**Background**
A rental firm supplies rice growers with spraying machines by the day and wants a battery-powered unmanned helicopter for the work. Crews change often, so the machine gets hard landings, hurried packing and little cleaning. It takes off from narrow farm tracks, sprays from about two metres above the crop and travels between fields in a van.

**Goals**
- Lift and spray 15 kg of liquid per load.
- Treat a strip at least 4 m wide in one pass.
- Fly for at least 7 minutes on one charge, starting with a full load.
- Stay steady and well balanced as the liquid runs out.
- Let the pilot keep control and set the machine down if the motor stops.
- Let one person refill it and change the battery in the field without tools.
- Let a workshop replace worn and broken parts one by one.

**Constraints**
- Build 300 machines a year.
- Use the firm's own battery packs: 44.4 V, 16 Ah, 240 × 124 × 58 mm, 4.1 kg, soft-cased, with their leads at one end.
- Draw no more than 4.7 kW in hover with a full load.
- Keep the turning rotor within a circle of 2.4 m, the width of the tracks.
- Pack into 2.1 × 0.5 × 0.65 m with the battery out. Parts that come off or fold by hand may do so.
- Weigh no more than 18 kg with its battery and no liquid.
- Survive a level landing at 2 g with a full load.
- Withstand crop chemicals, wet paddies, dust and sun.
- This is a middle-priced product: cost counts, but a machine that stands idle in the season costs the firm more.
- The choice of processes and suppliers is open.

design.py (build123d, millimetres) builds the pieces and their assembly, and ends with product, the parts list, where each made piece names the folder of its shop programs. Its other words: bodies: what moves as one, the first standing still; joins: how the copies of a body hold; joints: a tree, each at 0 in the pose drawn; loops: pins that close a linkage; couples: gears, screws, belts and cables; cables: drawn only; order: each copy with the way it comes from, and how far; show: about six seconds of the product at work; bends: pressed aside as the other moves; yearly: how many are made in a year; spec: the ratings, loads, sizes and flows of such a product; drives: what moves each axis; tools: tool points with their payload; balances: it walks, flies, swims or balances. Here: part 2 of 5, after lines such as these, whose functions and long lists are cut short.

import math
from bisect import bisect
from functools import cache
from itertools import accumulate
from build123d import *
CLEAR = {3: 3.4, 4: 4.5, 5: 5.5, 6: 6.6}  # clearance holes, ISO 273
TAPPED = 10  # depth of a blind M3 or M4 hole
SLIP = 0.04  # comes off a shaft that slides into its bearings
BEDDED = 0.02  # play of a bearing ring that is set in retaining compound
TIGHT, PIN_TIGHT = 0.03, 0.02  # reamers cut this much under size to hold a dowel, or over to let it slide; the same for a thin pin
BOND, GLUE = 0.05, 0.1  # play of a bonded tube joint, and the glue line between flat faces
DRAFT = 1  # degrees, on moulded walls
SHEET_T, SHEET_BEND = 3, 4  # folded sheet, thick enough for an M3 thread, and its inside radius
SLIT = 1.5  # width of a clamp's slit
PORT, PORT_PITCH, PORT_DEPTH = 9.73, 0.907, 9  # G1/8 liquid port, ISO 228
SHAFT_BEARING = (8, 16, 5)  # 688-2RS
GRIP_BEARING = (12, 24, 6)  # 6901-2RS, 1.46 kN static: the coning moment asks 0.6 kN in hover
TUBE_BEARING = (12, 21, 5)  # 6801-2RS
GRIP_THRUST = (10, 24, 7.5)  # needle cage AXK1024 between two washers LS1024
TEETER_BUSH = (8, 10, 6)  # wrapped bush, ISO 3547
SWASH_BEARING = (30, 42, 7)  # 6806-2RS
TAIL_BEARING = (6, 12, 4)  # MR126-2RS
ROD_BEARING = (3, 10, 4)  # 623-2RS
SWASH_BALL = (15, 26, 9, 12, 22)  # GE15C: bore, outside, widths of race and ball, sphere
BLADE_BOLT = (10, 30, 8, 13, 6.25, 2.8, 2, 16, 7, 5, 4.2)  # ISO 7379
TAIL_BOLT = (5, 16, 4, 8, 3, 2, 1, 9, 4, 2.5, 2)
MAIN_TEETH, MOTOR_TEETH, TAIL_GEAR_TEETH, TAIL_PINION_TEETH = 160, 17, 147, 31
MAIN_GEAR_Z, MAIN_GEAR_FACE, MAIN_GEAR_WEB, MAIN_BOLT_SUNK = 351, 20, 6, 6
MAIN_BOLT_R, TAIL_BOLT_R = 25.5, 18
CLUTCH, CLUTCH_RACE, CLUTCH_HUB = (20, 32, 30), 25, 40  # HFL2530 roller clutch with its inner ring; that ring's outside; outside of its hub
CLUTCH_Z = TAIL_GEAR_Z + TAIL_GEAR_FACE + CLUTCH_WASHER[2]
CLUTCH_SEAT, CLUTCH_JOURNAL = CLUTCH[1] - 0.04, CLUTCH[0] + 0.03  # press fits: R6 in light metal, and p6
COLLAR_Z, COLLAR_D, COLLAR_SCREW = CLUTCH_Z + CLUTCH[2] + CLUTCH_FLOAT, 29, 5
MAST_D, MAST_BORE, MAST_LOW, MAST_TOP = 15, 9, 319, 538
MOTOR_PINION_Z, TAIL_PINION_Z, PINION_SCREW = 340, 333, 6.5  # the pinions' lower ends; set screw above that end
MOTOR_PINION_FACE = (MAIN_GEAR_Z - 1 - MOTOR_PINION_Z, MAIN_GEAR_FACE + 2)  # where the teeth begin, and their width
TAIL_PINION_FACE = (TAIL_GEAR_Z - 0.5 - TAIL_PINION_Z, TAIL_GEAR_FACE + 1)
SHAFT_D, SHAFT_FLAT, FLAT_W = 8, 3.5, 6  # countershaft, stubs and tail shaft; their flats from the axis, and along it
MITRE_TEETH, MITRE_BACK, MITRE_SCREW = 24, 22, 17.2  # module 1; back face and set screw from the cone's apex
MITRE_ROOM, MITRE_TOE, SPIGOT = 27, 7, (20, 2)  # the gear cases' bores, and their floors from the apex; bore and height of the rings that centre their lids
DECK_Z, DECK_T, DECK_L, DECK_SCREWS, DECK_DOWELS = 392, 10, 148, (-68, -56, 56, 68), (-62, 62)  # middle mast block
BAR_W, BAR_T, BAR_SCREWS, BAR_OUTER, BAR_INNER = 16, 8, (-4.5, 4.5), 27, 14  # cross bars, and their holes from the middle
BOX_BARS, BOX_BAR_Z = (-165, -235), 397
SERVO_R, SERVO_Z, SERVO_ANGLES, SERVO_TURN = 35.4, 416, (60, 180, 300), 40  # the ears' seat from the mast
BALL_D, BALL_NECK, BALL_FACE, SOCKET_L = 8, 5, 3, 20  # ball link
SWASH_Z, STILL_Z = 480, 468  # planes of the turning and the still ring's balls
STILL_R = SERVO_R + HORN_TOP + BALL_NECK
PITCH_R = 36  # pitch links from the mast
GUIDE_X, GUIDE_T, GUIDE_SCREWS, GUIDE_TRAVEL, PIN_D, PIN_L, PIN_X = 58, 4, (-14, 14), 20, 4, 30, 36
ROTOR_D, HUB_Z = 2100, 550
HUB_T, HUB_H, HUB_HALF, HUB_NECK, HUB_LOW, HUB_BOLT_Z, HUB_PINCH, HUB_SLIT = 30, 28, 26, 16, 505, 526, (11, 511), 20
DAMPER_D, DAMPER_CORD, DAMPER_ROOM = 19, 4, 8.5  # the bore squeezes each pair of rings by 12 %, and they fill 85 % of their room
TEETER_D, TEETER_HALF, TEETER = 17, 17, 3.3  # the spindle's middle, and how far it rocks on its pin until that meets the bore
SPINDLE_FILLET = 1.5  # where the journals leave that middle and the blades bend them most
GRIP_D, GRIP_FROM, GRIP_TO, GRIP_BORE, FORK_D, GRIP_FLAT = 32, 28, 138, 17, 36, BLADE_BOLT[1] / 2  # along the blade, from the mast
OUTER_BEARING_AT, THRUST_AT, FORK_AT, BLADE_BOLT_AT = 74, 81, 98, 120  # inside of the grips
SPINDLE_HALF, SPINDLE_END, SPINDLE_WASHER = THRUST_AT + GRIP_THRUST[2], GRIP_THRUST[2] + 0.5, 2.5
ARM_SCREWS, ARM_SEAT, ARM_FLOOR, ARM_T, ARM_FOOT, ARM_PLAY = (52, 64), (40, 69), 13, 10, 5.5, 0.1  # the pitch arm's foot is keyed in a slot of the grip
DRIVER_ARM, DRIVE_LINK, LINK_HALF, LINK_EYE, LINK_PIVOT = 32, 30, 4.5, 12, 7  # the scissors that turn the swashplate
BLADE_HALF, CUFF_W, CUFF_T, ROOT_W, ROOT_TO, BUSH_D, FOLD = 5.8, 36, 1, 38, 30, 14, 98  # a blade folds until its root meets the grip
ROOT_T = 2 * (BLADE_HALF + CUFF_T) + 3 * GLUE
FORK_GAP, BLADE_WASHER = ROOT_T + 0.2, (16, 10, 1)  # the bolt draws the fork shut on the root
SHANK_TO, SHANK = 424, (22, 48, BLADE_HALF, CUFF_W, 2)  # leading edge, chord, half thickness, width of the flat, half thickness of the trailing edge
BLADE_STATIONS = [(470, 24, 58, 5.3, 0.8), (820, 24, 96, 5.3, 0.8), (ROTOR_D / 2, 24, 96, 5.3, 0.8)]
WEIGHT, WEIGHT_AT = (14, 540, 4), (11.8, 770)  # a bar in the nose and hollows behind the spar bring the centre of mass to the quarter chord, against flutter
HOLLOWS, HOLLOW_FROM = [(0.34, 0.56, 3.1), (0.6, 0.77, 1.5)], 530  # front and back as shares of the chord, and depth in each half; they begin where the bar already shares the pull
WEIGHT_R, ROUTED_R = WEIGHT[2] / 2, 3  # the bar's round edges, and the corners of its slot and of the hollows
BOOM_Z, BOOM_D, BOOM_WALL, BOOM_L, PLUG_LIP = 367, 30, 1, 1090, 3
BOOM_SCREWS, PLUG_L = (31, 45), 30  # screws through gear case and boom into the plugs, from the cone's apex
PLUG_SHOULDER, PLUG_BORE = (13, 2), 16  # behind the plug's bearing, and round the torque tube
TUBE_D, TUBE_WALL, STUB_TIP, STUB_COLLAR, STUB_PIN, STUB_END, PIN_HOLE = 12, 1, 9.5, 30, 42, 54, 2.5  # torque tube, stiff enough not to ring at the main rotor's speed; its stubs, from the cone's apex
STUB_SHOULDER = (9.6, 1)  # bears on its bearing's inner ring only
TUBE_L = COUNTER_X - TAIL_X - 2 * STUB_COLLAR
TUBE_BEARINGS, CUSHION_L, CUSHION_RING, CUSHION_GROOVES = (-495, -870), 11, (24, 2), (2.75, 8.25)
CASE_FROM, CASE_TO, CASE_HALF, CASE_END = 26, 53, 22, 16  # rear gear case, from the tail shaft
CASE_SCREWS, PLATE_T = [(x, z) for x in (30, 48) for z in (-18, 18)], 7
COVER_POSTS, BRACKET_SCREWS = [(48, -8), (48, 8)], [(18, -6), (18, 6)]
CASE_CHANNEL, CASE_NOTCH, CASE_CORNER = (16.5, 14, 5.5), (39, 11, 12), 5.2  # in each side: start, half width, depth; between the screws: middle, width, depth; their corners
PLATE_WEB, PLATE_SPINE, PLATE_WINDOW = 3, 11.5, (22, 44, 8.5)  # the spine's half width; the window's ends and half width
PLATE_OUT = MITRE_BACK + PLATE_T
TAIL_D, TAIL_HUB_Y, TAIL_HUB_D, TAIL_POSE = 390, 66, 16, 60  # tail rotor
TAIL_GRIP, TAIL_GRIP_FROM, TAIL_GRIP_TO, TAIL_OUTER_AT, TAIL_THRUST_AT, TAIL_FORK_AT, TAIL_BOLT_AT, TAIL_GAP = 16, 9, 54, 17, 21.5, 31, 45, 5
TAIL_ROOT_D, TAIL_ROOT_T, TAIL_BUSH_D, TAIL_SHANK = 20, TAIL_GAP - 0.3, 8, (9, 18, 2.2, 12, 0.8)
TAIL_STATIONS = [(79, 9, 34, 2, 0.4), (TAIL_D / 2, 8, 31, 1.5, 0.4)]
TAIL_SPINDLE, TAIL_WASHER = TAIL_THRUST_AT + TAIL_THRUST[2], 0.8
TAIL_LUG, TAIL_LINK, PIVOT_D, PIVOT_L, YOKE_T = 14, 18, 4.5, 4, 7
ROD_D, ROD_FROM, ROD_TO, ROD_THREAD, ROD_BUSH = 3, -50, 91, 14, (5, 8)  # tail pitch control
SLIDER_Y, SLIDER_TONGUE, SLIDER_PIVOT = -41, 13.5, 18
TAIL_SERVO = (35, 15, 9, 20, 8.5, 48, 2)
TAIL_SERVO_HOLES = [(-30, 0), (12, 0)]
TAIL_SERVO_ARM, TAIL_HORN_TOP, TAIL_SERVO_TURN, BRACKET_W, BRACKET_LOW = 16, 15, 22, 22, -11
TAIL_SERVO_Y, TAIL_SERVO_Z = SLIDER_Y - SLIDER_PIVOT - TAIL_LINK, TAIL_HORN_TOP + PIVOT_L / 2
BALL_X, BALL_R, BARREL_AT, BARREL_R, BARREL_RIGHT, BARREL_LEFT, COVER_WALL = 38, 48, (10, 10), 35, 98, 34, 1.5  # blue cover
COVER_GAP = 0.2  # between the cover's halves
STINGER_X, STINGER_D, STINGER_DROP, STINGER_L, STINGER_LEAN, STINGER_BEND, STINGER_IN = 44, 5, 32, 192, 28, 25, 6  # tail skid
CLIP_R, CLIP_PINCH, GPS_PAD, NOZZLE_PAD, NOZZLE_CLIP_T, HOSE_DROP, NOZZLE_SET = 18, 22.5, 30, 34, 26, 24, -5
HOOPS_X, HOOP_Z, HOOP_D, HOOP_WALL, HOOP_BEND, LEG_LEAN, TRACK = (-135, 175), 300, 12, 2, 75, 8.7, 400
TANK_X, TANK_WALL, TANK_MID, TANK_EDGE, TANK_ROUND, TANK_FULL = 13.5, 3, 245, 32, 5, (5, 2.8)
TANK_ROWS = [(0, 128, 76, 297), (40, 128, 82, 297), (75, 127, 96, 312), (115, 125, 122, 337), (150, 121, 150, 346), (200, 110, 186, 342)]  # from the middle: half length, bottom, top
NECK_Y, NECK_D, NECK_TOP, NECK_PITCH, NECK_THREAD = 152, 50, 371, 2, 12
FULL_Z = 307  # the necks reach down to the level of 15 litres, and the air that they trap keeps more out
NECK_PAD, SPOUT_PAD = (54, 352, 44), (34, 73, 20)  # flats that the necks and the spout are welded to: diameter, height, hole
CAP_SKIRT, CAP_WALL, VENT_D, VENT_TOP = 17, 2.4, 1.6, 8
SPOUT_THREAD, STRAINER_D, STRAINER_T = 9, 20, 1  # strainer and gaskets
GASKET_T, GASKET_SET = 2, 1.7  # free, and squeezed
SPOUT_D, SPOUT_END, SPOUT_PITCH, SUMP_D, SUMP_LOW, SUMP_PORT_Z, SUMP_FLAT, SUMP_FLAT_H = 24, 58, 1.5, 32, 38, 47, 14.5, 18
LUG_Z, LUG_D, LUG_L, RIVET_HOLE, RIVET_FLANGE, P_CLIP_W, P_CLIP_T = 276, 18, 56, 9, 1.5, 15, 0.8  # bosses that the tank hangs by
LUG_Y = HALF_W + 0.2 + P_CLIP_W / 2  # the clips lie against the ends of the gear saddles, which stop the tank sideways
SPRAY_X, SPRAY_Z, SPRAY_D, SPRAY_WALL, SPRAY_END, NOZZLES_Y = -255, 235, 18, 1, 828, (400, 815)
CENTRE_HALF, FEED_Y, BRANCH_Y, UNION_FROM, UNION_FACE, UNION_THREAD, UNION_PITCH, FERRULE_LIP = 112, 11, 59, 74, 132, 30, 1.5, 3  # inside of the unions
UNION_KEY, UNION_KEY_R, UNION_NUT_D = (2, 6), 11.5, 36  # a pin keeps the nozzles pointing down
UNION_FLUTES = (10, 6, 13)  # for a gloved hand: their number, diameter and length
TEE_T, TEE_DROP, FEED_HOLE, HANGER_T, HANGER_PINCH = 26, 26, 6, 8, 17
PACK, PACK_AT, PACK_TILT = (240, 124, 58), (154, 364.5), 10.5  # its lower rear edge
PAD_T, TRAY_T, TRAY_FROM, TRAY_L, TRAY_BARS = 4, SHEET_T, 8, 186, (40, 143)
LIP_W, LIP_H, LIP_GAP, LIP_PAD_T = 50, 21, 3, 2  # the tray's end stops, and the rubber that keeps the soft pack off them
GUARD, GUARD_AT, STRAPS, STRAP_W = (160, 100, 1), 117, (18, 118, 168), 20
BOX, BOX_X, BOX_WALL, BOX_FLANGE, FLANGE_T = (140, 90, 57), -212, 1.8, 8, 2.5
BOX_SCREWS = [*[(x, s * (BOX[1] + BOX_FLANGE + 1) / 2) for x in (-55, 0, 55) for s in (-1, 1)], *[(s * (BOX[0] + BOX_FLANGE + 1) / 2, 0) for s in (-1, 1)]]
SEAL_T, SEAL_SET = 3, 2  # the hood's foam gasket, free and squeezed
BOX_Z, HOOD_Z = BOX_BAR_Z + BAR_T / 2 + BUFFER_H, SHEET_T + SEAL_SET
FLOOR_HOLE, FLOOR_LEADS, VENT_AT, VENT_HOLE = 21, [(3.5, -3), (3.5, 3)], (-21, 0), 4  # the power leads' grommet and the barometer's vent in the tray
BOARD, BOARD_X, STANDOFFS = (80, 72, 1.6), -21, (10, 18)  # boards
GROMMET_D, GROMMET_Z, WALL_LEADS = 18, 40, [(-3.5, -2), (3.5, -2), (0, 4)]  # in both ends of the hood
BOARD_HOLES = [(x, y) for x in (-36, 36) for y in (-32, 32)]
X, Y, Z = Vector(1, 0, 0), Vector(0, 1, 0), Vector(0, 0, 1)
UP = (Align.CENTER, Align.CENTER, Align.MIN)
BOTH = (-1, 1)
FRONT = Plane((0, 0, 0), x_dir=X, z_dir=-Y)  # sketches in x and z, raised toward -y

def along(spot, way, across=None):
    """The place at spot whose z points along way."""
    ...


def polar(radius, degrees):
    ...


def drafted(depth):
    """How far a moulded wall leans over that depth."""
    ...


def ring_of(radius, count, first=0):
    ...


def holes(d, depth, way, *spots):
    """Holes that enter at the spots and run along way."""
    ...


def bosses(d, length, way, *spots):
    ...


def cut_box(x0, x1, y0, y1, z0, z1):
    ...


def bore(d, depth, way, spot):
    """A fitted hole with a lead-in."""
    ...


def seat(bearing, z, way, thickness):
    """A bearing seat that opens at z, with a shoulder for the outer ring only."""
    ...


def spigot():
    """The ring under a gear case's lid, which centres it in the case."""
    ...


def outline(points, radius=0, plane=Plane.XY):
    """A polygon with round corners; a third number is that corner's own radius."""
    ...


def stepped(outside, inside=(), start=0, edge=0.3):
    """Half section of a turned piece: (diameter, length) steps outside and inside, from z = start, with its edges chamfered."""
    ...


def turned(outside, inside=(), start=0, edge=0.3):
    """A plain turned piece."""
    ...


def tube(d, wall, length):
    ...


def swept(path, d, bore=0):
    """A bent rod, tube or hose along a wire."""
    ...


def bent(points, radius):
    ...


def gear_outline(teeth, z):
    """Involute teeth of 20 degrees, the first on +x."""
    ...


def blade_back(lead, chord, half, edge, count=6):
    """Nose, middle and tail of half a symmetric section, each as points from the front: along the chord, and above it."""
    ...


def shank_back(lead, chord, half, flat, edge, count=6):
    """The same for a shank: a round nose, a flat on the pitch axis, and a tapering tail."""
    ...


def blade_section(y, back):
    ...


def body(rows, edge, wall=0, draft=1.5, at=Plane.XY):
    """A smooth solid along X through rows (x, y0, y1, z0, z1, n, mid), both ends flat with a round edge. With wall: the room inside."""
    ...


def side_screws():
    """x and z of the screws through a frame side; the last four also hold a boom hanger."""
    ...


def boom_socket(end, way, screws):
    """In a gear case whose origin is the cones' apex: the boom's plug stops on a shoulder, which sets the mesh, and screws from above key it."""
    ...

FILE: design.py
def make_clutch_hub():
    flange = MAIN_GEAR_Z + MAIN_GEAR_FACE - CLUTCH_Z
    with BuildPart() as hub:
        revolve(stepped([(CLUTCH_HUB - SLIP, flange), (59, 5), (CLUTCH_HUB - 2, CLUTCH[2] - flange - 5)], [(CLUTCH_SEAT, CLUTCH[2])]), Axis.Z)
        holes(3, 5, Z, *[(*p, flange) for p in ring_of(MAIN_BOLT_R, 6)])
    return hub.part


def make_mast_collar():
    with BuildPart() as collar:
        revolve(stepped([(COLLAR_D, DECK_Z - COLLAR_Z - 1), (19, 1)], [(MAST_D, DECK_Z - COLLAR_Z)]), Axis.Z)
        holes(4, COLLAR_D, X, (0, 0, COLLAR_SCREW))
        holes(4, COLLAR_D, Y, (0, 0, COLLAR_SCREW))
    return collar.part


def pinion(teeth, hub, teeth_from, face):
    """The nose at z = 0 bears on a bearing's inner ring."""
    with BuildPart() as gear:
        revolve(outline([(0, 0), (5.2, 0), (5.2, 1), (6.2, 2), (hub / 2 - 0.3, 2), (hub / 2, 2.3), (hub / 2, teeth_from), (0, teeth_from)], 0, Plane.XZ), Axis.Z)
        extrude(gear_outline(teeth, teeth_from), face, dir=Z)
        holes(SHAFT_D, teeth_from + face, Z, (0, 0))
        holes(4, hub, X, (0, 0, PINION_SCREW))
    return gear.part


def make_motor_pinion():
    return pinion(MOTOR_TEETH, 17, *MOTOR_PINION_FACE)


def make_tail_pinion():
    return pinion(TAIL_PINION_TEETH, 18, *TAIL_PINION_FACE)


def flat_at(z):
    """The flat for a set screw, on the +x side of an 8 mm shaft."""
    cut_box(SHAFT_FLAT, 6, -6, 6, z - FLAT_W / 2, z + FLAT_W / 2)


def make_countershaft():
    """z = 0 at the lower bearing's upper face."""
    with BuildPart() as shaft:
        revolve(stepped([(SHAFT_D - SLIP, BOOM_Z + MITRE_BACK - TAIL_PINION_Z + 2 * SHAFT_BEARING[2])], start=-SHAFT_BEARING[2], edge=0.5), Axis.Z)
        flat_at(PINION_SCREW)
        flat_at(BOOM_Z + MITRE_SCREW - TAIL_PINION_Z)
    return shaft.part


# ---------------------------------------------------------------- swashplate
def star(radius, arms):
    """A disc with straight arms: (angle, reach, width)."""
    with BuildSketch() as plan:
        Circle(radius)
        for angle, reach, width in arms:
            with Locations(Rot(0, 0, angle)):
                Rectangle(reach, width, align=(Align.MIN, Align.CENTER))
        fillet([v for v in plan.vertices() if abs(math.hypot(v.X, v.Y) - radius) < 1e-4 and abs(v.Y) > 1e-6], 3.5)
    return plan.sketch


def make_still_ring():
    """Origin in the plane of its balls."""
    reach = STILL_R - BALL_NECK
    with BuildPart() as ring:
        extrude(star(27, [(0, PIN_X + 10, 9), *[(a, reach, 9) for a in SERVO_ANGLES]]), 5, both=True)
        seat(SWASH_BEARING, 5, -Z, 10)
        for a in SERVO_ANGLES:
            holes(3, TAPPED, Vector(*polar(-1, a)), polar(reach, a))
        holes(PIN_D - TIGHT, 12, -X, (PIN_X + 10, 0))
        holes(3, 10, -Z, *[(*polar(23.5, a), 5) for a in SERVO_ANGLES])  # screws whose heads keep the bearing in
    return ring.part


def turning_ring_section():
    low = STILL_Z + 5 - SWASH_BEARING[2] - SWASH_Z
    top = SWASH_BALL[2] / 2
    return stepped([(SWASH_BEARING[0] - BEDDED, SWASH_BEARING[2]), (33, -4 - low - SWASH_BEARING[2]), (2 * PITCH_R - 8, top + 4)], [(24, -top - low), (SWASH_BALL[1] + BEDDED, 2 * top)], start=low, edge=0)


def make_turning_ring():
    """Origin at the centre of the swash ball."""
    reach = PITCH_R - BALL_NECK
    with BuildPart() as ring:
        revolve(turning_ring_section(), Axis.Z)
        extrude(star(18, [(a, reach, 8) for a in range(0, 360, 90)]), 20, both=True, mode=Mode.INTERSECT)
        for a in range(0, 360, 90):
            holes(3, TAPPED, Vector(*polar(-1, a)), polar(reach, a))
    return ring.part


# ---------------------------------------------------------------- rotor head
def make_hub():
    """Origin where spindle and mast cross; the spindle runs along y, and its teeter pin along x."""
    low, half, high = HUB_LOW - HUB_Z, HUB_T / 2, HUB_H / 2
    with BuildPart() as hub:
        extrude(outline([(-HUB_NECK, low), (HUB_NECK, low), (HUB_NECK, -high, 6), (HUB_HALF, -high), (HUB_HALF, high), (-HUB_HALF, high), (-HUB_HALF, -high), (-HUB_NECK, -high, 6)], 1.5, Plane.YZ), half, both=True)
        bore(MAST_D, MAST_TOP - HUB_LOW, Z, (0, 0, low))
        holes(TEETER_BUSH[1] - TIGHT, HUB_T, X, (-half, 0, 0))
        holes(4.1, HUB_T, X, (-half, 0, HUB_BOLT_Z - HUB_Z))
        for s in BOTH:
            bore(DAMPER_D, HUB_HALF, -s * Y, (0, s * HUB_HALF, 0))
            pinch = (0, s * HUB_PINCH[0], HUB_PINCH[1] - HUB_Z)
            holes(CLEAR[4], half, s * X, pinch)
            holes(4, half, -s * X, pinch)
        cut_box(-SLIT / 2, SLIT / 2, -HUB_HALF, HUB_HALF, low, low + HUB_SLIT)
    return hub.part


def spindle_section():
    end, journal = (GRIP_THRUST[0] - SLIP, SPINDLE_END), (GRIP_BEARING[0] - SLIP, SPINDLE_HALF - SPINDLE_END - TEETER_HALF)
    return stepped([end, journal, (TEETER_D, 2 * TEETER_HALF), journal, end], start=-SPINDLE_HALF)


def make_spindle():
    """The teeter pin through its middle carries the rotor's torque and lift; the rubber rings only damp its rocking."""
    with BuildPart() as spindle:
        revolve(spindle_section(), Axis.Z)
        fillet([spindle.edges().sort_by_distance((0, 0, s * TEETER_HALF)).filter_by(GeomType.CIRCLE)[0] for s in BOTH], SPINDLE_FILLET)
        holes(TEETER_BUSH[0] - TIGHT, TEETER_D, X, (-TEETER_D / 2, 0, 0))
        for s in BOTH:
            holes(6, 22, -s * Z, (0, 0, s * SPINDLE_HALF))
    return spindle.part


def make_damper_spacer():
    length = GRIP_FROM - TEETER_HALF - DAMPER_ROOM
    return turned([(DAMPER_D - 3.5, length - 0.8), (GRIP_BEARING[0] + 2.5, 0.8)], [(GRIP_BEARING[0] + 0.1, length)], edge=0)


def make_grip_sleeve():
    length = OUTER_BEARING_AT - GRIP_FROM - GRIP_BEARING[2]
    return turned([(GRIP_BEARING[0] + 2.5, length)], [(GRIP_BEARING[0] + 0.1, length)], edge=0.2)


def make_spindle_washer():
    return turned([(GRIP_THRUST[1] - 2, SPINDLE_WASHER)], [(6.2, SPINDLE_WASHER)], edge=0)


def grip_section():
    r, fork, seat_r, edge, shoulder = GRIP_D / 2, FORK_D / 2, (GRIP_BEARING[1] + BEDDED) / 2, 0.5, GRIP_FROM + GRIP_BEARING[2]
    outside = [(r - edge, GRIP_FROM), (r, GRIP_FROM + edge), (r, FORK_AT - 16), (fork, FORK_AT - 8), (fork, GRIP_TO - edge), (fork - edge, GRIP_TO)]
    inside = [(seat_r + edge, GRIP_TO), (seat_r, GRIP_TO - edge), (seat_r, OUTER_BEARING_AT), (GRIP_BORE / 2, OUTER_BEARING_AT), (GRIP_BORE / 2, shoulder), (seat_r, shoulder), (seat_r, GRIP_FROM + edge), (seat_r + edge, GRIP_FROM)]
    return outline(outside + inside, 0, Plane.XZ)


def make_blade_grip():
    """Along z, measured from the mast; the leading edge is +x and the blade bolt runs along y."""
    with BuildPart() as grip:
        revolve(grip_section(), Axis.Z)
        cut_box(-FORK_D, FORK_D, -FORK_GAP / 2, FORK_GAP / 2, FORK_AT, GRIP_TO)
        cut_box(-FORK_D, FORK_D, GRIP_FLAT, FORK_D, FORK_AT, GRIP_TO)
        cut_box(-FORK_D, FORK_D, -FORK_D, -GRIP_FLAT, FORK_AT, GRIP_TO)
        with BuildSketch(Plane((ARM_FLOOR, 0, sum(ARM_SEAT) / 2), x_dir=Z, z_dir=X)):  # seat of the pitch arm
            SlotCenterToCenter(ARM_SEAT[1] - ARM_SEAT[0], ARM_T)
        extrude(amount=ARM_FOOT, mode=Mode.SUBTRACT)
        holes(3, ARM_FLOOR, X, *[(0, 0, s) for s in ARM_SCREWS])
        holes(BUSH_D, FORK_D, Y, (0, -FORK_D / 2, BLADE_BOLT_AT))
    return grip.part


def make_cheek_bush():
    """Carries the blade bolt across the bearing bore, right up to the root."""
    length = GRIP_FLAT - FORK_GAP / 2
    return turned([(BUSH_D - SLIP, length)], [(BLADE_BOLT[0] + TIGHT, length)], start=FORK_GAP / 2, edge=0.2)


def make_pitch_arm():
    """In the head's coordinates, for the blade along +y. Its ball lies on the teeter axis, so rocking leaves the pitch alone."""
    foot, start, end = ARM_FLOOR + ARM_FOOT, ARM_SEAT[0] + 3, ARM_SEAT[1]
    with BuildPart() as arm:
        extrude(outline([(ARM_FLOOR, end, 0), (ARM_FLOOR, start, 0), (PITCH_R - 5, 17, 6), (PITCH_R - 5, BALL_NECK, 1), (PITCH_R + 5, BALL_NECK, 1), (PITCH_R + 5, 20), (foot, start + 4, 4), (foot, end)], 2), (ARM_T - ARM_PLAY) / 2, both=True)
        holes(CLEAR[3], foot, X, *[(0, s, 0) for s in ARM_SCREWS])
        holes(3, TAPPED, Y, (PITCH_R, BALL_NECK, 0))
    return arm.part


def make_driver_arm():
    """Swings on a pinch screw of the hub at the origin; the boss at its end reaches in to the drive link."""
    with BuildPart() as arm:
        with BuildSketch():
            with Locations((DRIVER_ARM / 2, 0)):
                SlotCenterToCenter(DRIVER_ARM, LINK_EYE)
        extrude(amount=LINK_HALF - 0.1, both=True)
        bosses(LINK_EYE - 2, HUB_T / 2, -Z, (DRIVER_ARM, 0, 0))
        holes(LINK_PIVOT, 2 * LINK_HALF, Z, (0, 0, -LINK_HALF))
        holes(4, HUB_T, Z, (DRIVER_ARM, 0, -HUB_T / 2))
    return arm.part


def make_drive_link():
    """Hinged on the driver arm at the origin, with a ball link at its foot."""
    length = DRIVE_LINK - SOCKET_L
    with BuildPart() as link:
        with BuildSketch() as plan:
            Circle(LINK_EYE / 2)
            Rectangle(7, length, align=(Align.CENTER, Align.MAX))
            fillet([v for v in plan.vertices() if -6 < v.Y < -1], 5.2)
        extrude(amount=LINK_HALF - 0.1, both=True)
        holes(LINK_PIVOT, 2 * LINK_HALF, Z, (0, 0, -LINK_HALF))
        holes(3, length, Y, (0, -length, 0))
    return link.part


def make_link_sleeve():
    return turned([(LINK_PIVOT - 0.05, 2 * LINK_HALF), (LINK_PIVOT + 2.5, 1.5)], [(4.1, 2 * LINK_HALF + 1.5)], edge=0.2)


def blade_backs(count=6):
    """Each station's distance from the bolt, and its section."""
    return [*[(y, shank_back(*SHANK, count)) for y in (-ROOT_W / 2 - 1, SHANK_TO - BLADE_BOLT_AT)], *[(r - BLADE_BOLT_AT, blade_back(*rest, count)) for r, *rest in BLADE_STATIONS]]


def weight_slot():
    return WEIGHT[0] + 2 * GLUE, WEIGHT[1] + 6, (WEIGHT[2] + GLUE) / 2


def hollow_plan(front, back):
    """Corners of a hollow, which ends with the weight. It keeps its shares of the tapering chord, so the skin over it stays the same."""
    (inner, lead, narrow, *_), (outer, _, wide, *_), _ = BLADE_STATIONS
    chords = [(HOLLOW_FROM, narrow + (wide - narrow) * (HOLLOW_FROM - inner) / (outer - inner)), (outer, wide), (WEIGHT_AT[1] + WEIGHT[1] / 2, wide)]
    return [(lead - share * chord, r - BLADE_BOLT_AT) for share, side in ((front, chords), (back, chords[::-1])) for r, chord in side]


def make_main_blade():
    """The upper half, along +y from its bolt, leading edge +x."""
    with BuildPart() as blade:
        loft([blade_section(y, back) for y, back in blade_backs()], ruled=True)
        with BuildSketch():  # the narrow root lets the blade fold
            Circle(ROOT_W / 2)
            Rectangle(ROOT_W, ROOT_TO, align=(Align.CENTER, Align.MIN))
            Polygon((-ROOT_W / 2, ROOT_TO), (ROOT_W / 2, ROOT_TO), (4 * ROOT_W, ROTOR_D / 2), (-4 * ROOT_W, ROTOR_D / 2), align=None)
        extrude(amount=2 * BLADE_HALF, both=True, mode=Mode.INTERSECT)
        holes(BUSH_D, BLADE_HALF, Z, (0, 0))
        width, length, depth = weight_slot()
        with BuildSketch():
            with Locations((WEIGHT_AT[0], WEIGHT_AT[1] - BLADE_BOLT_AT)):
                RectangleRounded(width, length, ROUTED_R)
        extrude(amount=depth, mode=Mode.SUBTRACT)
        fillet(blade.edges(Select.LAST).group_by(Axis.Z)[-1], WEIGHT_R)
        for front, back, deep in HOLLOWS:
            extrude(outline(hollow_plan(front, back), ROUTED_R), deep, mode=Mode.SUBTRACT)
    return blade.part


def make_blade_underside():
    return mirror(make_main_blade(), about=Plane.XY)


def make_blade_weight():
    """Along z; bonded in between the blade's halves. Its round edge lets it lie far forward in the nose."""
    with BuildPart() as bar:
        with BuildSketch():
            SlotOverall(WEIGHT[0], WEIGHT[2])
        extrude(amount=WEIGHT[1] / 2, both=True)
    return bar.part


def make_root_plate():
    """Bonded to each face of the shank, it leads the blade's pull into the bush."""
    with BuildPart() as plate:
        with BuildSketch():
            Circle(CUFF_W / 2)
            Rectangle(CUFF_W, SHANK_TO - BLADE_BOLT_AT, align=(Align.CENTER, Align.MIN))
            Circle(BUSH_D / 2, mode=Mode.SUBTRACT)
        extrude(amount=CUFF_T)
    return plate.part


def make_root_bush():
    return turned([(BUSH_D - BOND, ROOT_T)], [(BLADE_BOLT[0] + TIGHT, ROOT_T)], start=-ROOT_T / 2, edge=0)


# ---------------------------------------------------------------- tail boom and torque tube
def make_tail_boom():
    """Along z from its front end, +x up."""
    front, rear = ([s - MITRE_BACK - PLUG_LIP for s in screws] for screws in (BOOM_SCREWS[:1], BOOM_SCREWS))
    with BuildPart() as boom:
        add(tube(BOOM_D, BOOM_WALL, BOOM_L))
        holes(4.1, BOOM_D, X, *[(0, 0, z) for z in (*front, *(BOOM_L - s for s in rear))])
    return boom.part


def make_boom_plug():
    """Held by the gear case's screws alone, so the torque tube can be drawn out. Its spigot is turned to suit the measured bore of each batch of tube."""
    with BuildPart() as plug:
        revolve(stepped([(BOOM_D - 0.2, PLUG_LIP), (BOOM_D - 2 * BOOM_WALL - 0.1, PLUG_L - PLUG_LIP)], [(SHAFT_BEARING[1] + BEDDED, SHAFT_BEARING[2]), PLUG_SHOULDER, (PLUG_BORE, PLUG_L - SHAFT_BEARING[2] - PLUG_SHOULDER[1])]), Axis.Z)
        holes(4, BOOM_D, X, *[(0, 0, s - MITRE_BACK) for s in BOOM_SCREWS])
    return plug.part


def make_torque_tube():
    with BuildPart() as shaft:
        add(tube(TUBE_D - SLIP, TUBE_WALL - SLIP / 2, TUBE_L))
        holes(PIN_HOLE, TUBE_D, X, *[(-TUBE_D / 2, 0, z) for z in (STUB_PIN - STUB_COLLAR, TUBE_L - STUB_PIN + STUB_COLLAR)])
    return shaft.part


def make_tube_stub():
    """z runs from the apex of its mitre gear."""
    collar = MITRE_BACK + SHAFT_BEARING[2]
    with BuildPart() as stub:
        revolve(stepped([(SHAFT_D - SLIP, collar - STUB_TIP), STUB_SHOULDER, (TUBE_D - 0.4, STUB_COLLAR - collar - STUB_SHOULDER[1]), (TUBE_D - 2 * TUBE_WALL - BOND, STUB_END - STUB_COLLAR)], start=STUB_TIP), Axis.Z)
        flat_at(MITRE_SCREW)
        holes(PIN_HOLE - PIN_TIGHT, TUBE_D, X, (-TUBE_D / 2, 0, STUB_PIN))
    return stub.part


def make_bearing_cushion():
    """Bonded on a bearing of the torque tube; two O-rings, squeezed by 15 %, cushion it in the boom."""
    bore, width = BOOM_D - 2 * BOOM_WALL, 1.25 * CUSHION_RING[1]
    land, groove, end = bore - 0.6, (bore - 1.7 * CUSHION_RING[1], width), CUSHION_GROOVES[0] - width / 2
    return turned([(land, end), groove, (land, CUSHION_L - 2 * (end + width)), groove, (land, end)], [(TUBE_BEARING[1] + BEDDED, TUBE_BEARING[2]), (TUBE_BEARING[1] - 2, CUSHION_L - TUBE_BEARING[2])], edge=0)


# ---------------------------------------------------------------- tail case; these have the tail shaft's middle as origin
def mirrored(corners):
    """These corners of an outline, each with its radius, and their images across the x axis."""
    return [*corners, *[(x, -y, r) for x, y, r in corners[::-1]]]


def case_plan(plane=Plane.XY):
    upper = [(CASE_TO, CASE_HALF, 2), (CASE_FROM, CASE_HALF, 3), (CASE_FROM - CASE_HALF + CASE_END, CASE_END, 6.5), (-CASE_END, CASE_END, 15)]
    return outline(mirrored(upper), 0, plane)


def make_tail_clamp():
    """Holds the boom's end and, with its two plates, is the rear mitre gears' case, packed with grease."""
    (start, half, depth), (notch_x, notch_w, notch_depth) = CASE_CHANNEL, CASE_NOTCH
    with BuildPart() as clamp:
        extrude(case_plan(FRONT), MITRE_BACK, both=True)
        for s in BOTH:
            side = Plane((0, s * MITRE_BACK, 0), x_dir=X, z_dir=-s * Y)
            extrude(outline(mirrored([(CASE_TO, half, 0), (start, half, CASE_CORNER)]), 0, side), depth, mode=Mode.SUBTRACT)
            extrude(outline(mirrored([(notch_x + notch_w / 2, CASE_HALF, 0), (notch_x - notch_w / 2, CASE_HALF, 0)]), 0, side), depth, mode=Mode.SUBTRACT)
            with BuildSketch(side) as notches:
                with Locations((notch_x, -CASE_HALF), (notch_x, CASE_HALF)):
                    RectangleRounded(notch_w, 2 * (CASE_HALF - half) + 1, CASE_CORNER)
            extrude(notches.sketch, notch_depth, mode=Mode.SUBTRACT)
            bore(MITRE_ROOM, MITRE_BACK, -s * Y, (0, s * MITRE_BACK, 0))
            holes(3, TAPPED + 1, -s * Y, *[(x, s * MITRE_BACK, z) for x, z in CASE_SCREWS])
        boom_socket(CASE_TO, X, BOOM_SCREWS)
        holes(STINGER_D, CASE_HALF, Z, (STINGER_X, 0, -CASE_HALF))
    return clamp.part


def make_tail_plate():
    """Its inner face is z = 0. A spine on a thin web holds the bearing, the servo bracket and the cover."""
    start, end, half = PLATE_WINDOW
    with BuildPart() as plate:
        extrude(case_plan(), PLATE_WEB)
        extrude(outline(mirrored([(CASE_TO, PLATE_SPINE, 0), (-PLATE_SPINE, PLATE_SPINE, 11)])), PLATE_T)
        extrude(outline(mirrored([(end, half, CASE_CORNER), (start, half, CASE_CORNER)])), PLATE_T, mode=Mode.SUBTRACT)
        spigot()
        seat(SHAFT_BEARING, 0, Z, PLATE_T)
        holes(CLEAR[3], PLATE_WEB, Z, *CASE_SCREWS)
        holes(3, PLATE_T, Z, *COVER_POSTS, *BRACKET_SCREWS)
    return plate.part


def bracket_window():
    """Middle of the tail servo's case along y, and the end of the bracket."""
    middle = TAIL_SERVO_Y - TAIL_SERVO[4] + TAIL_SERVO[0] / 2
    return middle, middle - TAIL_SERVO[5] / 2 - 1.5


def make_servo_bracket():
    middle, end = bracket_window()
    t, top = SHEET_T, TAIL_SERVO_Z + SHEET_T
    with BuildPart() as bracket:
        extrude(outline([(-PLATE_OUT, BRACKET_LOW), (-PLATE_OUT, top, SHEET_BEND + t), (end, top), (end, top - t), (-PLATE_OUT - t, top - t, SHEET_BEND), (-PLATE_OUT - t, BRACKET_LOW)], 0, Plane.YZ.offset(TAIL_SERVO_ARM)), BRACKET_W / 2, both=True)
        with BuildSketch(Plane.XY.offset(TAIL_SERVO_Z)):
            with Locations((TAIL_SERVO_ARM, middle)):
                RectangleRounded(TAIL_SERVO[1] + 0.5, TAIL_SERVO[0] + 0.5, 1)
        extrude(amount=t, mode=Mode.SUBTRACT)
        holes(3, t, Z, *[(TAIL_SERVO_ARM, TAIL_SERVO_Y - x, TAIL_SERVO_Z) for x, _ in TAIL_SERVO_HOLES])
        holes(CLEAR[3], t, -Y, *[(x, -PLATE_OUT, z) for x, z in BRACKET_SCREWS])
    return bracket.part


def tail_shaft_section():
    end = TAIL_HUB_Y + TAIL_HUB_D / 2
    seat_d, seat_l = ROD_BUSH
    return stepped([(SHAFT_D - SLIP, PLATE_T), (10, MITRE_BACK + 5), (SHAFT_D - SLIP, end - 5)], [(seat_d, seat_l), (4, end + PLATE_OUT - 2 * seat_l), (seat_d, seat_l)], start=-PLATE_OUT, edge=0.2)


def make_tail_shaft():
    with BuildPart() as shaft:
        revolve(tail_shaft_section(), Axis.Z)
        flat_at(MITRE_SCREW)
        flat_at(TAIL_HUB_Y)
    return shaft.part


def make_rod_bush():
    return turned([(ROD_BUSH[0] - SLIP, ROD_BUSH[1])], [(ROD_D + 0.03, ROD_BUSH[1])], edge=0.2)


def make_pitch_rod():
    with BuildPart() as rod:
        Cylinder(ROD_D / 2, ROD_TO - ROD_FROM, align=UP)
    return rod.part


def slider_section():
    return stepped([(14, SLIDER_PIVOT + 4)], [(ROD_BEARING[1] + BEDDED, ROD_BEARING[2]), (8, 7)])


def make_pitch_slider():
    """The still end of the pitch rod: a cup for the bearing, and a tongue for the servo's link."""
    with BuildPart() as slider:
        revolve(slider_section(), Axis.Z)
        cut_box(-8, 8, -PIVOT_L / 2, 8, SLIDER_TONGUE, SLIDER_PIVOT + 5)
        holes(3, 8, -Y, (0, 0, SLIDER_PIVOT))
    return slider.part


def make_tail_link():
    with BuildPart() as link:
        with BuildSketch():
            with Locations((TAIL_LINK / 2, 0)):
                SlotCenterToCenter(TAIL_LINK, 8)
        extrude(amount=PIVOT_L / 2 - 0.1, both=True)
        holes(PIVOT_D, PIVOT_L, Z, (0, 0, -PIVOT_L / 2), (TAIL_LINK, 0, -PIVOT_L / 2))
    return link.part


def make_pivot_sleeve():
    return turned([(PIVOT_D - 0.05, PIVOT_L), (7, 1)], [(3.1, PIVOT_L + 1)], edge=0)


def make_pitch_yoke():
    """On the pitch rod, which runs along y."""
    with BuildPart() as yoke:
        with BuildSketch():
            SlotCenterToCenter(2 * TAIL_LUG, YOKE_T)
        extrude(amount=TAIL_GRIP_FROM - PIVOT_L, both=True)
        holes(3, 2 * TAIL_GRIP_FROM, Z, *[(s * TAIL_LUG, 0, -TAIL_GRIP_FROM) for s in BOTH])
        holes(ROD_D, YOKE_T, Y, (0, -YOKE_T / 2, 0))
    return yoke.part

def tail_hub_section():
    journal = (TAIL_BEARING[0] - 0.02, TAIL_SPINDLE - TAIL_GRIP_FROM)
    return stepped([journal, (7.6, 1), (TAIL_HUB_D, 2 * TAIL_GRIP_FROM - 2), (7.6, 1), journal], start=-TAIL_SPINDLE, edge=0.2)


def make_tail_hub():
    with BuildPart() as hub:
        revolve(tail_hub_section(), Axis.Z)
        for s in BOTH:
            holes(4, TAPPED, -s * Z, (0, 0, s * TAIL_SPINDLE))
        holes(SHAFT_D, TAIL_HUB_D, Y, (0, -TAIL_HUB_D / 2, 0))
        holes(4, TAIL_HUB_D, X, (-TAIL_HUB_D / 2, 0, 0))
    return hub.part


def make_tail_grip():
    """Along z, measured from the tail shaft."""
    half, back = TAIL_GRIP / 2, TAIL_GRIP_FROM + 6
    with BuildPart() as grip:
        extrude(outline([(-half, TAIL_GRIP_FROM, 1), (TAIL_LUG + 4, TAIL_GRIP_FROM, 1), (TAIL_LUG + 4, back, 1), (half, back, 3.5), (half, TAIL_GRIP_TO, 3), (-half, TAIL_GRIP_TO, 3)], 0, FRONT), half, both=True)
        cut_box(-half, half, -TAIL_GAP / 2, TAIL_GAP / 2, TAIL_FORK_AT, TAIL_GRIP_TO)
        bore(TAIL_BEARING[1] + BEDDED, TAIL_BEARING[2], Z, (0, 0, TAIL_GRIP_FROM))
        holes(TAIL_BEARING[1] - 2, TAIL_GRIP_TO, Z, (0, 0, 0))
        holes(TAIL_BEARING[1] + BEDDED, TAIL_GRIP_TO, Z, (0, 0, TAIL_OUTER_AT))
        holes(3, 6, Z, (TAIL_LUG, 0, TAIL_GRIP_FROM))
        holes(TAIL_BUSH_D, TAIL_GRIP, Y, (0, -half, TAIL_BOLT_AT))
    return grip.part


def make_tail_cheek_bush():
    length = (TAIL_GRIP - TAIL_GAP) / 2
    return turned([(TAIL_BUSH_D - SLIP, length)], [(TAIL_BOLT[0] + TIGHT, length)], start=TAIL_GAP / 2, edge=0.2)


@cache
def tail_blade_half():
    """What lies above the mould's parting; along +y from the bolt."""
    with BuildPart() as blade:
        Cylinder(TAIL_ROOT_D / 2, TAIL_ROOT_T / 2, align=UP)
        loft([*[blade_section(y, shank_back(*TAIL_SHANK)) for y in (0, 14)], *[blade_section(r - TAIL_BOLT_AT, blade_back(*rest)) for r, *rest in TAIL_STATIONS]], ruled=True)
        holes(TAIL_BOLT[0] + 0.2, TAIL_ROOT_T, Z, (0, 0))
    return blade.part


def make_tail_blade():
    with BuildPart() as blade:
        add(tail_blade_half())
        mirror(about=Plane.XY)
    return blade.part


def stinger_path():
    knee = STINGER_BEND * math.tan(math.radians(STINGER_LEAN / 2))
    drop, back = polar(knee + STINGER_L, STINGER_LEAN)
    return [(0, 0, 0), (0, 0, -STINGER_DROP - knee), (-back, 0, -STINGER_DROP - knee - drop)]


def make_tail_skid():
    return swept(bent(stinger_path(), STINGER_BEND), STINGER_D)


def cover_form(side, wall):
    """The blue cover on one side of the boom, less wall all round: a ball on the boom and a barrel across it."""
    (x, z), length = BARREL_AT, (BARREL_LEFT if side > 0 else BARREL_RIGHT) - wall
    with BuildPart() as form:
        with Locations(along((x, 0, z), side * Y)):
            Cone(BARREL_R - wall, BARREL_R - wall - drafted(length), length, align=UP)
        fillet(form.edges().filter_by(GeomType.CIRCLE).sort_by(Axis((0, 0, 0), side * Y))[-1], 5 - wall)
        with Locations(along((BALL_X, 0, 0), X, (0, -side, 0))):
            Sphere(BALL_R - wall)
    return form.part


def cover_outside(side):
    """With the collar on the boom and the pockets of the screws' heads."""
    lip, r = BALL_X + BALL_R + 4, BOOM_D / 2
    with BuildPart() as outside:
        add(cover_form(side, 0))
        revolve(outline([(lip - 12, 0), (lip - 12, r + 2.7), (lip - 2, r + 2.7), (lip, r + 0.9), (lip + 0.3, r - 1), (lip + 0.3, 0)]), Axis.X)
        with Locations(*[along((x, side * (PLATE_OUT + COVER_WALL), z), side * Y) for x, z in COVER_POSTS]):
            Cone(3.1, 3.1 + drafted(20), 20, align=UP, mode=Mode.SUBTRACT)
    return outside.part


def cover_inside(side):
    """The room round the two posts, and the ways out of it: boom, tail skid, servo lead, screws and tail shaft."""
    with BuildPart() as inside:
        add(cover_form(side, COVER_WALL))
        with Locations(*[along((x, side * PLATE_OUT, z), side * Y) for x, z in COVER_POSTS]):
            Cone(4.6, 4.6 + drafted(20), 20, align=UP, mode=Mode.SUBTRACT)
            Cylinder(CLEAR[3] / 2, COVER_WALL, align=UP)
        for d, start, way in ((BOOM_D + 0.6, (BALL_X, 0, 0), X), (STINGER_D + 3, (STINGER_X, 0, 0), -Z), (5, (BALL_X, 0, -HOSE_DROP), X)):
            with Locations(along(start, way, -side * Y)):
                Cylinder(d / 2, BALL_R + 10, align=UP)
        if side > 0:
            bosses(SHAFT_D + 3, BARREL_LEFT + 2, Y, (0, 0, 0))
    return inside.part


def tail_cover(side):
    """One half, screwed to its tail plate by two posts."""
    with BuildPart() as cover:
        add(cover_outside(side))
        add(cover_inside(side), mode=Mode.SUBTRACT)
        split(bisect_by=Plane((0, side * COVER_GAP / 2, 0), z_dir=side * Y))
    return cover.part


def make_tail_cover_right():
    return tail_cover(-1)


def make_tail_cover_left():
    return tail_cover(1)


def boom_clip(thickness, pad, width):
    """A slit ring on the boom, which runs along x, with a pad that reaches z = pad."""
    with BuildPart() as clip:
        with BuildSketch(Plane.YZ) as face:
            Circle(CLIP_R)
            Rectangle(CLIP_PINCH + 4, 12, align=(Align.MIN, Align.CENTER))
            with Locations((0, pad / 2)):
                Rectangle(width, abs(pad))
            fillet([v for v in face.vertices() if abs(math.hypot(v.X, v.Y) - CLIP_R) < 1e-4 and abs(v.Y) > 1], 3.2)
        extrude(amount=thickness / 2, both=True)
        bore(BOOM_D, thickness, -X, (thickness / 2, 0, 0))
        cut_box(-thickness, thickness, 0, CLIP_PINCH + 5, -SLIT / 2, SLIT / 2)
        holes(CLEAR[3], 6, Z, (0, CLIP_PINCH, 0))
        holes(3, 6, -Z, (0, CLIP_PINCH, 0))
    return clip.part


def make_antenna_clip():
    with BuildPart() as clip:
        add(boom_clip(14, GPS_PAD, 14))
        holes(6, 11, -Z, (0, 0, GPS_PAD))
    return clip.part


def make_nozzle_clip():
    with BuildPart() as clip:
        add(boom_clip(NOZZLE_CLIP_T, -NOZZLE_PAD, 18))
        holes(PORT, PORT_DEPTH, Z, (NOZZLE_SET, 0, -NOZZLE_PAD))
        holes(PORT, PORT_DEPTH, -X, (NOZZLE_CLIP_T / 2, 0, -HOSE_DROP))
        holes(5, NOZZLE_CLIP_T / 2 - NOZZLE_SET + 2, -X, (NOZZLE_CLIP_T / 2, 0, -HOSE_DROP))
    return clip.part


# ---------------------------------------------------------------- tank
def tank_lugs():
    """The face of each boss, which reaches out to its clip on a hoop, and the way it looks."""
    return [((x - TANK_X - s * (HOOP_D / 2 + P_CLIP_T + RIVET_FLANGE), y * LUG_Y, LUG_Z), s * X) for s, x in zip(BOTH, HOOPS_X) for y in BOTH]


def tank_boss(flat, length, wall):
    """A boss whose flat of that diameter lies on z = 0 and has a round edge, less wall all round."""
    r = flat / 2 + TANK_ROUND - wall
    with BuildPart() as boss:
        revolve(outline([(0, wall), (r, wall, TANK_ROUND - wall), (r, length), (0, length)], 0, Plane.XZ), Axis.Z)
    return boss.part


@cache
def tank_form(wall):
    """The moulded shape, less wall all round, before its holes are cut."""
    rows = [(s * y, -half, half, low, top, TANK_FULL, TANK_MID) for s, part in ((-1, TANK_ROWS[:0:-1]), (1, TANK_ROWS)) for y, half, low, top in part]
    with BuildPart() as form:
        add(body(rows, TANK_EDGE, wall, at=Plane((0, 0, 0), x_dir=Y, z_dir=Z)))
        add([along((0, s * NECK_Y, NECK_PAD[1]), -Z) * tank_boss(NECK_PAD[0], 40, wall) for s in BOTH])
        add([along(spot, -way) * tank_boss(LUG_D, LUG_L, wall) for spot, way in tank_lugs()])
        with Locations((0, 0, SPOUT_PAD[1] + wall)):
            Cone(SPOUT_PAD[0] / 2 - 0.4 * wall, SPOUT_PAD[0] / 2 + 12 - 0.4 * wall, 12, align=UP)
        if wall:
            fillet([e for e in form.edges() if e.geom_type == GeomType.BSPLINE and any(e in f.edges() for f in form.faces().filter_by(GeomType.CYLINDER))], wall)
    return form.part


def make_tank():
    with BuildPart() as tank:
        add(tank_form(0))
        add(tank_form(TANK_WALL), mode=Mode.SUBTRACT)
        holes(NECK_PAD[2], TANK_WALL, -Z, *[(0, s * NECK_Y, NECK_PAD[1]) for s in BOTH])
        holes(SPOUT_PAD[2], TANK_WALL, Z, (0, 0, SPOUT_PAD[1]))
        for spot, way in tank_lugs():
            holes(RIVET_HOLE, TANK_WALL, -way, spot)
    return tank.part


def tank_fitting(pad, length, d, pitch, threaded, dip=TANK_WALL):
    """z = 0 lies on the tank's pad."""
    steps = [(pad[2] - 0.1, dip), (pad[0], 2.5), (d - 1.4 * pitch, length - threaded - 2.5), (d, threaded)]
    return turned(steps, [(pad[2] - 5, dip + length)], start=-dip, edge=0.5)


def make_filler_neck():
    return tank_fitting(NECK_PAD, NECK_TOP - NECK_PAD[1], NECK_D, NECK_PITCH, NECK_THREAD, NECK_PAD[1] - FULL_Z)


def make_tank_spout():
    return tank_fitting(SPOUT_PAD, SPOUT_PAD[1] - SPOUT_END, SPOUT_D, SPOUT_PITCH, SPOUT_THREAD)


def make_filler_cap():
    """z = 0 is the seat of its gasket; the pip on top is the vent."""
    inside, lean, wall = NECK_D / 2, drafted(CAP_SKIRT), CAP_WALL
    with BuildPart() as cap:
        revolve(outline([(VENT_D / 2 + drafted(VENT_TOP), 0), (inside, 0), (inside, -CAP_SKIRT), (inside + wall + lean, -CAP_SKIRT), (inside + wall, wall, 2), (3.2, wall), (2.8, VENT_TOP, 1), (VENT_D / 2, VENT_TOP)], 0, Plane.XZ), Axis.Z)
        with BuildSketch(Plane.XY.offset(-CAP_SKIRT)):  # finger ribs
            with PolarLocations(inside + wall + 0.4, 12):
                Rectangle(2.6, 2.4)
        extrude(amount=CAP_SKIRT - 1, taper=DRAFT)
    return cap.part


def make_cap_gasket():
    return tube(NECK_D, 6, GASKET_T)


def sump_section():
    return stepped([(SUMP_D, SPOUT_END + SPOUT_THREAD - 1 - SUMP_LOW)], start=SUMP_LOW, edge=1)


def make_sump_cap():
    """Screws onto the tank's spout, over the strainer; its port looks along +x."""
    with BuildPart() as cap:
        revolve(sump_section(), Axis.Z)
        holes(SPOUT_D, 20, Z, (0, 0, SPOUT_END - GASKET_SET))
        holes(STRAINER_D - 0.05, 20, Z, (0, 0, SPOUT_END - GASKET_SET - STRAINER_T))
        holes(14, 20, Z, (0, 0, SUMP_LOW + 3))
        cut_box(SUMP_FLAT, 20, -20, 20, SUMP_LOW, SUMP_LOW + SUMP_FLAT_H)
        holes(PORT, SUMP_FLAT, X, (0, 0, SUMP_PORT_Z))
    return cap.part


def make_sump_gasket():
    return tube(SPOUT_D, 4, GASKET_T)


# ---------------------------------------------------------------- spray boom; the liquid runs inside the tubes
def make_boom_hanger():
    """Origin on the spray boom's axis; sketched in x and z."""
    screws = [(x - SPRAY_X, z - SPRAY_Z) for x, z in side_screws()[-4:]]
    rear, front, top = min(screws)[0] - 6, max(screws)[0] + 6, screws[0][1] + 6
    with BuildPart() as hanger:
        extrude(outline([(-7, -22, 1), (7, -22, 1), (7, -12, 3.2), (14, -6, 6), (15, 6, 8), (front, top - 13), (front, top), (rear, top), (-14, 8, 10), (-14, -6, 6), (-7, -12, 3.2)], 4), HANGER_T)
        extrude(outline([(rear + 2, top - 13), (front - 16, top - 13), (3, 14)], 3.5), HANGER_T, mode=Mode.SUBTRACT)
        bore(SPRAY_D, HANGER_T, -Z, (0, 0, HANGER_T))
        cut_box(-SLIT / 2, SLIT / 2, -23, 0, 0, HANGER_T)
        holes(CLEAR[3], HANGER_T, Z, *screws)
        holes(CLEAR[3], 7, -X, (0, -HANGER_PINCH, HANGER_T / 2))
        holes(3, 7, X, (0, -HANGER_PINCH, HANGER_T / 2))
    return hanger.part


def make_centre_tube():
    """Along z; +x is down in the product."""
    with BuildPart() as pipe:
        with Locations((0, 0, -CENTRE_HALF)):
            add(tube(SPRAY_D, SPRAY_WALL, 2 * CENTRE_HALF))
        holes(FEED_HOLE, SPRAY_D, X, (0, 0, FEED_Y))
        holes(FEED_HOLE, SPRAY_D, -X, (0, 0, BRANCH_Y))
    return pipe.part


def make_spray_tube():
    start = UNION_FACE + FERRULE_LIP
    with BuildPart() as pipe:
        with Locations((0, 0, start)):
            add(tube(SPRAY_D, SPRAY_WALL, SPRAY_END - start))
        holes(FEED_HOLE, SPRAY_D, X, *[(0, 0, y) for y in NOZZLES_Y])
    return pipe.part


def make_spray_tee():
    """Bonded on a tube along z; its port looks along +x."""
    with BuildPart() as tee:
        with BuildSketch() as face:
            Circle(14)
            Rectangle(TEE_DROP, 20, align=(Align.MIN, Align.CENTER))
            fillet([v for v in face.vertices() if 1 < v.X < TEE_DROP - 1], 6)
        extrude(amount=TEE_T / 2, both=True)
        bore(SPRAY_D + BOND, TEE_T, -Z, (0, 0, TEE_T / 2))
        holes(PORT, PORT_DEPTH, -X, (TEE_DROP, 0, 0))
        holes(FEED_HOLE, TEE_DROP, X, (0, 0, 0))
    return tee.part


def make_union_socket():
    length = UNION_FACE - UNION_FROM
    with BuildPart() as socket:
        revolve(stepped([(24, 12), (31, length - 29), (UNION_THREAD - 2.5, 5), (UNION_THREAD, 12)], [(SPRAY_D + BOND, length)], start=UNION_FROM, edge=0.8), Axis.Z)
        holes(UNION_KEY[0] - PIN_TIGHT, UNION_KEY[1] - 1, -Z, (UNION_KEY_R, 0, UNION_FACE))
    return socket.part


def ferrule_section():
    spigot = SPRAY_D - 0.05
    return stepped([(spigot, 4), (15.6, 2), (spigot, 8), (UNION_THREAD - 2.4, FERRULE_LIP), (20.4, 17)], [(12, 14 + FERRULE_LIP), (SPRAY_D + BOND, 17)], start=UNION_FACE - 14, edge=0.2)


def make_union_ferrule():
    with BuildPart() as ferrule:
        revolve(ferrule_section(), Axis.Z)
        holes(UNION_KEY[0] + 0.1, FERRULE_LIP, Z, (UNION_KEY_R, 0, UNION_FACE))
    return ferrule.part


def union_nut_section():
    return stepped([(UNION_NUT_D, 18)], [(UNION_THREAD, 15), (20.8, 3)], start=UNION_FACE + FERRULE_LIP - 15, edge=0.5)


def make_union_nut():
    with BuildPart() as piece:
        revolve(union_nut_section(), Axis.Z)
        count, d, length = UNION_FLUTES
        holes(d, length, -Z, *[(*p, UNION_FACE + FERRULE_LIP + 3) for p in ring_of(UNION_NUT_D / 2 + d / 2 - 1, count)])
    return piece.part


def make_end_plug():
    return turned([(SPRAY_D - 2 * SPRAY_WALL - BOND, 8), (SPRAY_D - 0.2, 3)], start=-8, edge=0.5)


# ---------------------------------------------------------------- battery tray and electronics box
def tray_screws():
    return [(s, y * BAR_OUTER) for s in TRAY_BARS for y in BOTH]


def tray_plan():
    return outline([(TRAY_FROM, -PACK[1] / 2), (TRAY_L, -PACK[1] / 2), (TRAY_L, PACK[1] / 2), (TRAY_FROM, PACK[1] / 2)], 4)


def channel(half, height, plane):
    """Section of a sheet with both ends folded up."""
    t, r = SHEET_T, SHEET_BEND
    return outline([(-half, height), (-half, 0, r + t), (half, 0, r + t), (half, height), (half - t, height), (half - t, t, r), (t - half, t, r), (t - half, height)], 0, plane)


def tray_windows():
    with BuildSketch() as windows:
        with Locations((sum(TRAY_BARS) / 2, 0)):
            with GridLocations(42, 54, 2, 2):
                RectangleRounded(34, 46, 6)
        with Locations(*[(TRAY_L - 19, s * 41) for s in BOTH]):
            RectangleRounded(22, 22, 6)
    return windows.sketch


def make_battery_tray():
    """A lip at each end stops the pack, and puts every pack in the same place."""
    with BuildPart() as tray:
        extrude(tray_plan(), TRAY_T)
        extrude(channel(PACK[0] / 2 + LIP_GAP + TRAY_T, LIP_H, Plane((PACK[0] / 2, 0, 0), x_dir=X, z_dir=-Y)), LIP_W / 2, both=True)
        extrude(tray_windows(), TRAY_T, mode=Mode.SUBTRACT)
        holes(CLEAR[3], TRAY_T, Z, *tray_screws())
    return tray.part


def make_battery_pad():
    with BuildPart() as pad:
        extrude(tray_plan(), PAD_T)
        holes(8, PAD_T, Z, *tray_screws())
    return pad.part


def make_lip_pad():
    with BuildPart() as pad:
        with BuildSketch():
            RectangleRounded(LIP_W, LIP_H - TRAY_T - SHEET_BEND, 2)
        extrude(amount=LIP_PAD_T)
    return pad.part


def make_strap_guard():
    """Spreads the straps' pull over the soft pack."""
    with BuildPart() as guard:
        with BuildSketch():
            RectangleRounded(GUARD[0], GUARD[1], 5)
        extrude(amount=GUARD[2])
    return guard.part


def buffer_spots():
    return [(x - BOX_X, s * BAR_OUTER) for x in BOX_BARS for s in BOTH]


def box_plan(inset=0):
    """The outline of tray, gasket and the hood's flange."""
    with BuildSketch() as plan:
        RectangleRounded(BOX[0] + 2 * (BOX_FLANGE - inset), BOX[1] + 2 * (BOX_FLANGE - inset), 7 + BOX_FLANGE - inset)
    return plan.sketch


def make_box_tray():
    """Its screws are set in sealant."""
    with BuildPart() as tray:
        extrude(box_plan(), SHEET_T)
        holes(CLEAR[3], SHEET_T, Z, *buffer_spots())
        holes(GROMMET_D, SHEET_T, Z, (FLOOR_HOLE, 0))
        holes(VENT_HOLE, SHEET_T, Z, VENT_AT)
        holes(3, SHEET_T, Z, *[(BOARD_X + x, y) for x, y in BOARD_HOLES], *BOX_SCREWS)
    return tray.part


def make_box_gasket():
    with BuildPart() as gasket:
        extrude(box_plan(), SEAL_T)
        extrude(box_plan(BOX_FLANGE + BOX_WALL), SEAL_T, mode=Mode.SUBTRACT)
        holes(CLEAR[3], SEAL_T, Z, *BOX_SCREWS)
    return gasket.part


def hood_form(wall):
    """The hood's outside, less wall; z = 0 lies on the gasket."""
    length, width, height = BOX
    with BuildPart() as form:
        with BuildSketch():
            RectangleRounded(length - 2 * wall, width - 2 * wall, 7 - wall)
        extrude(amount=height - HOOD_Z - wall, taper=DRAFT)
        fillet(form.edges().group_by(Axis.Z)[-1], 4 - wall)
        if not wall:
            extrude(box_plan(), FLANGE_T, taper=DRAFT)
    return form.part
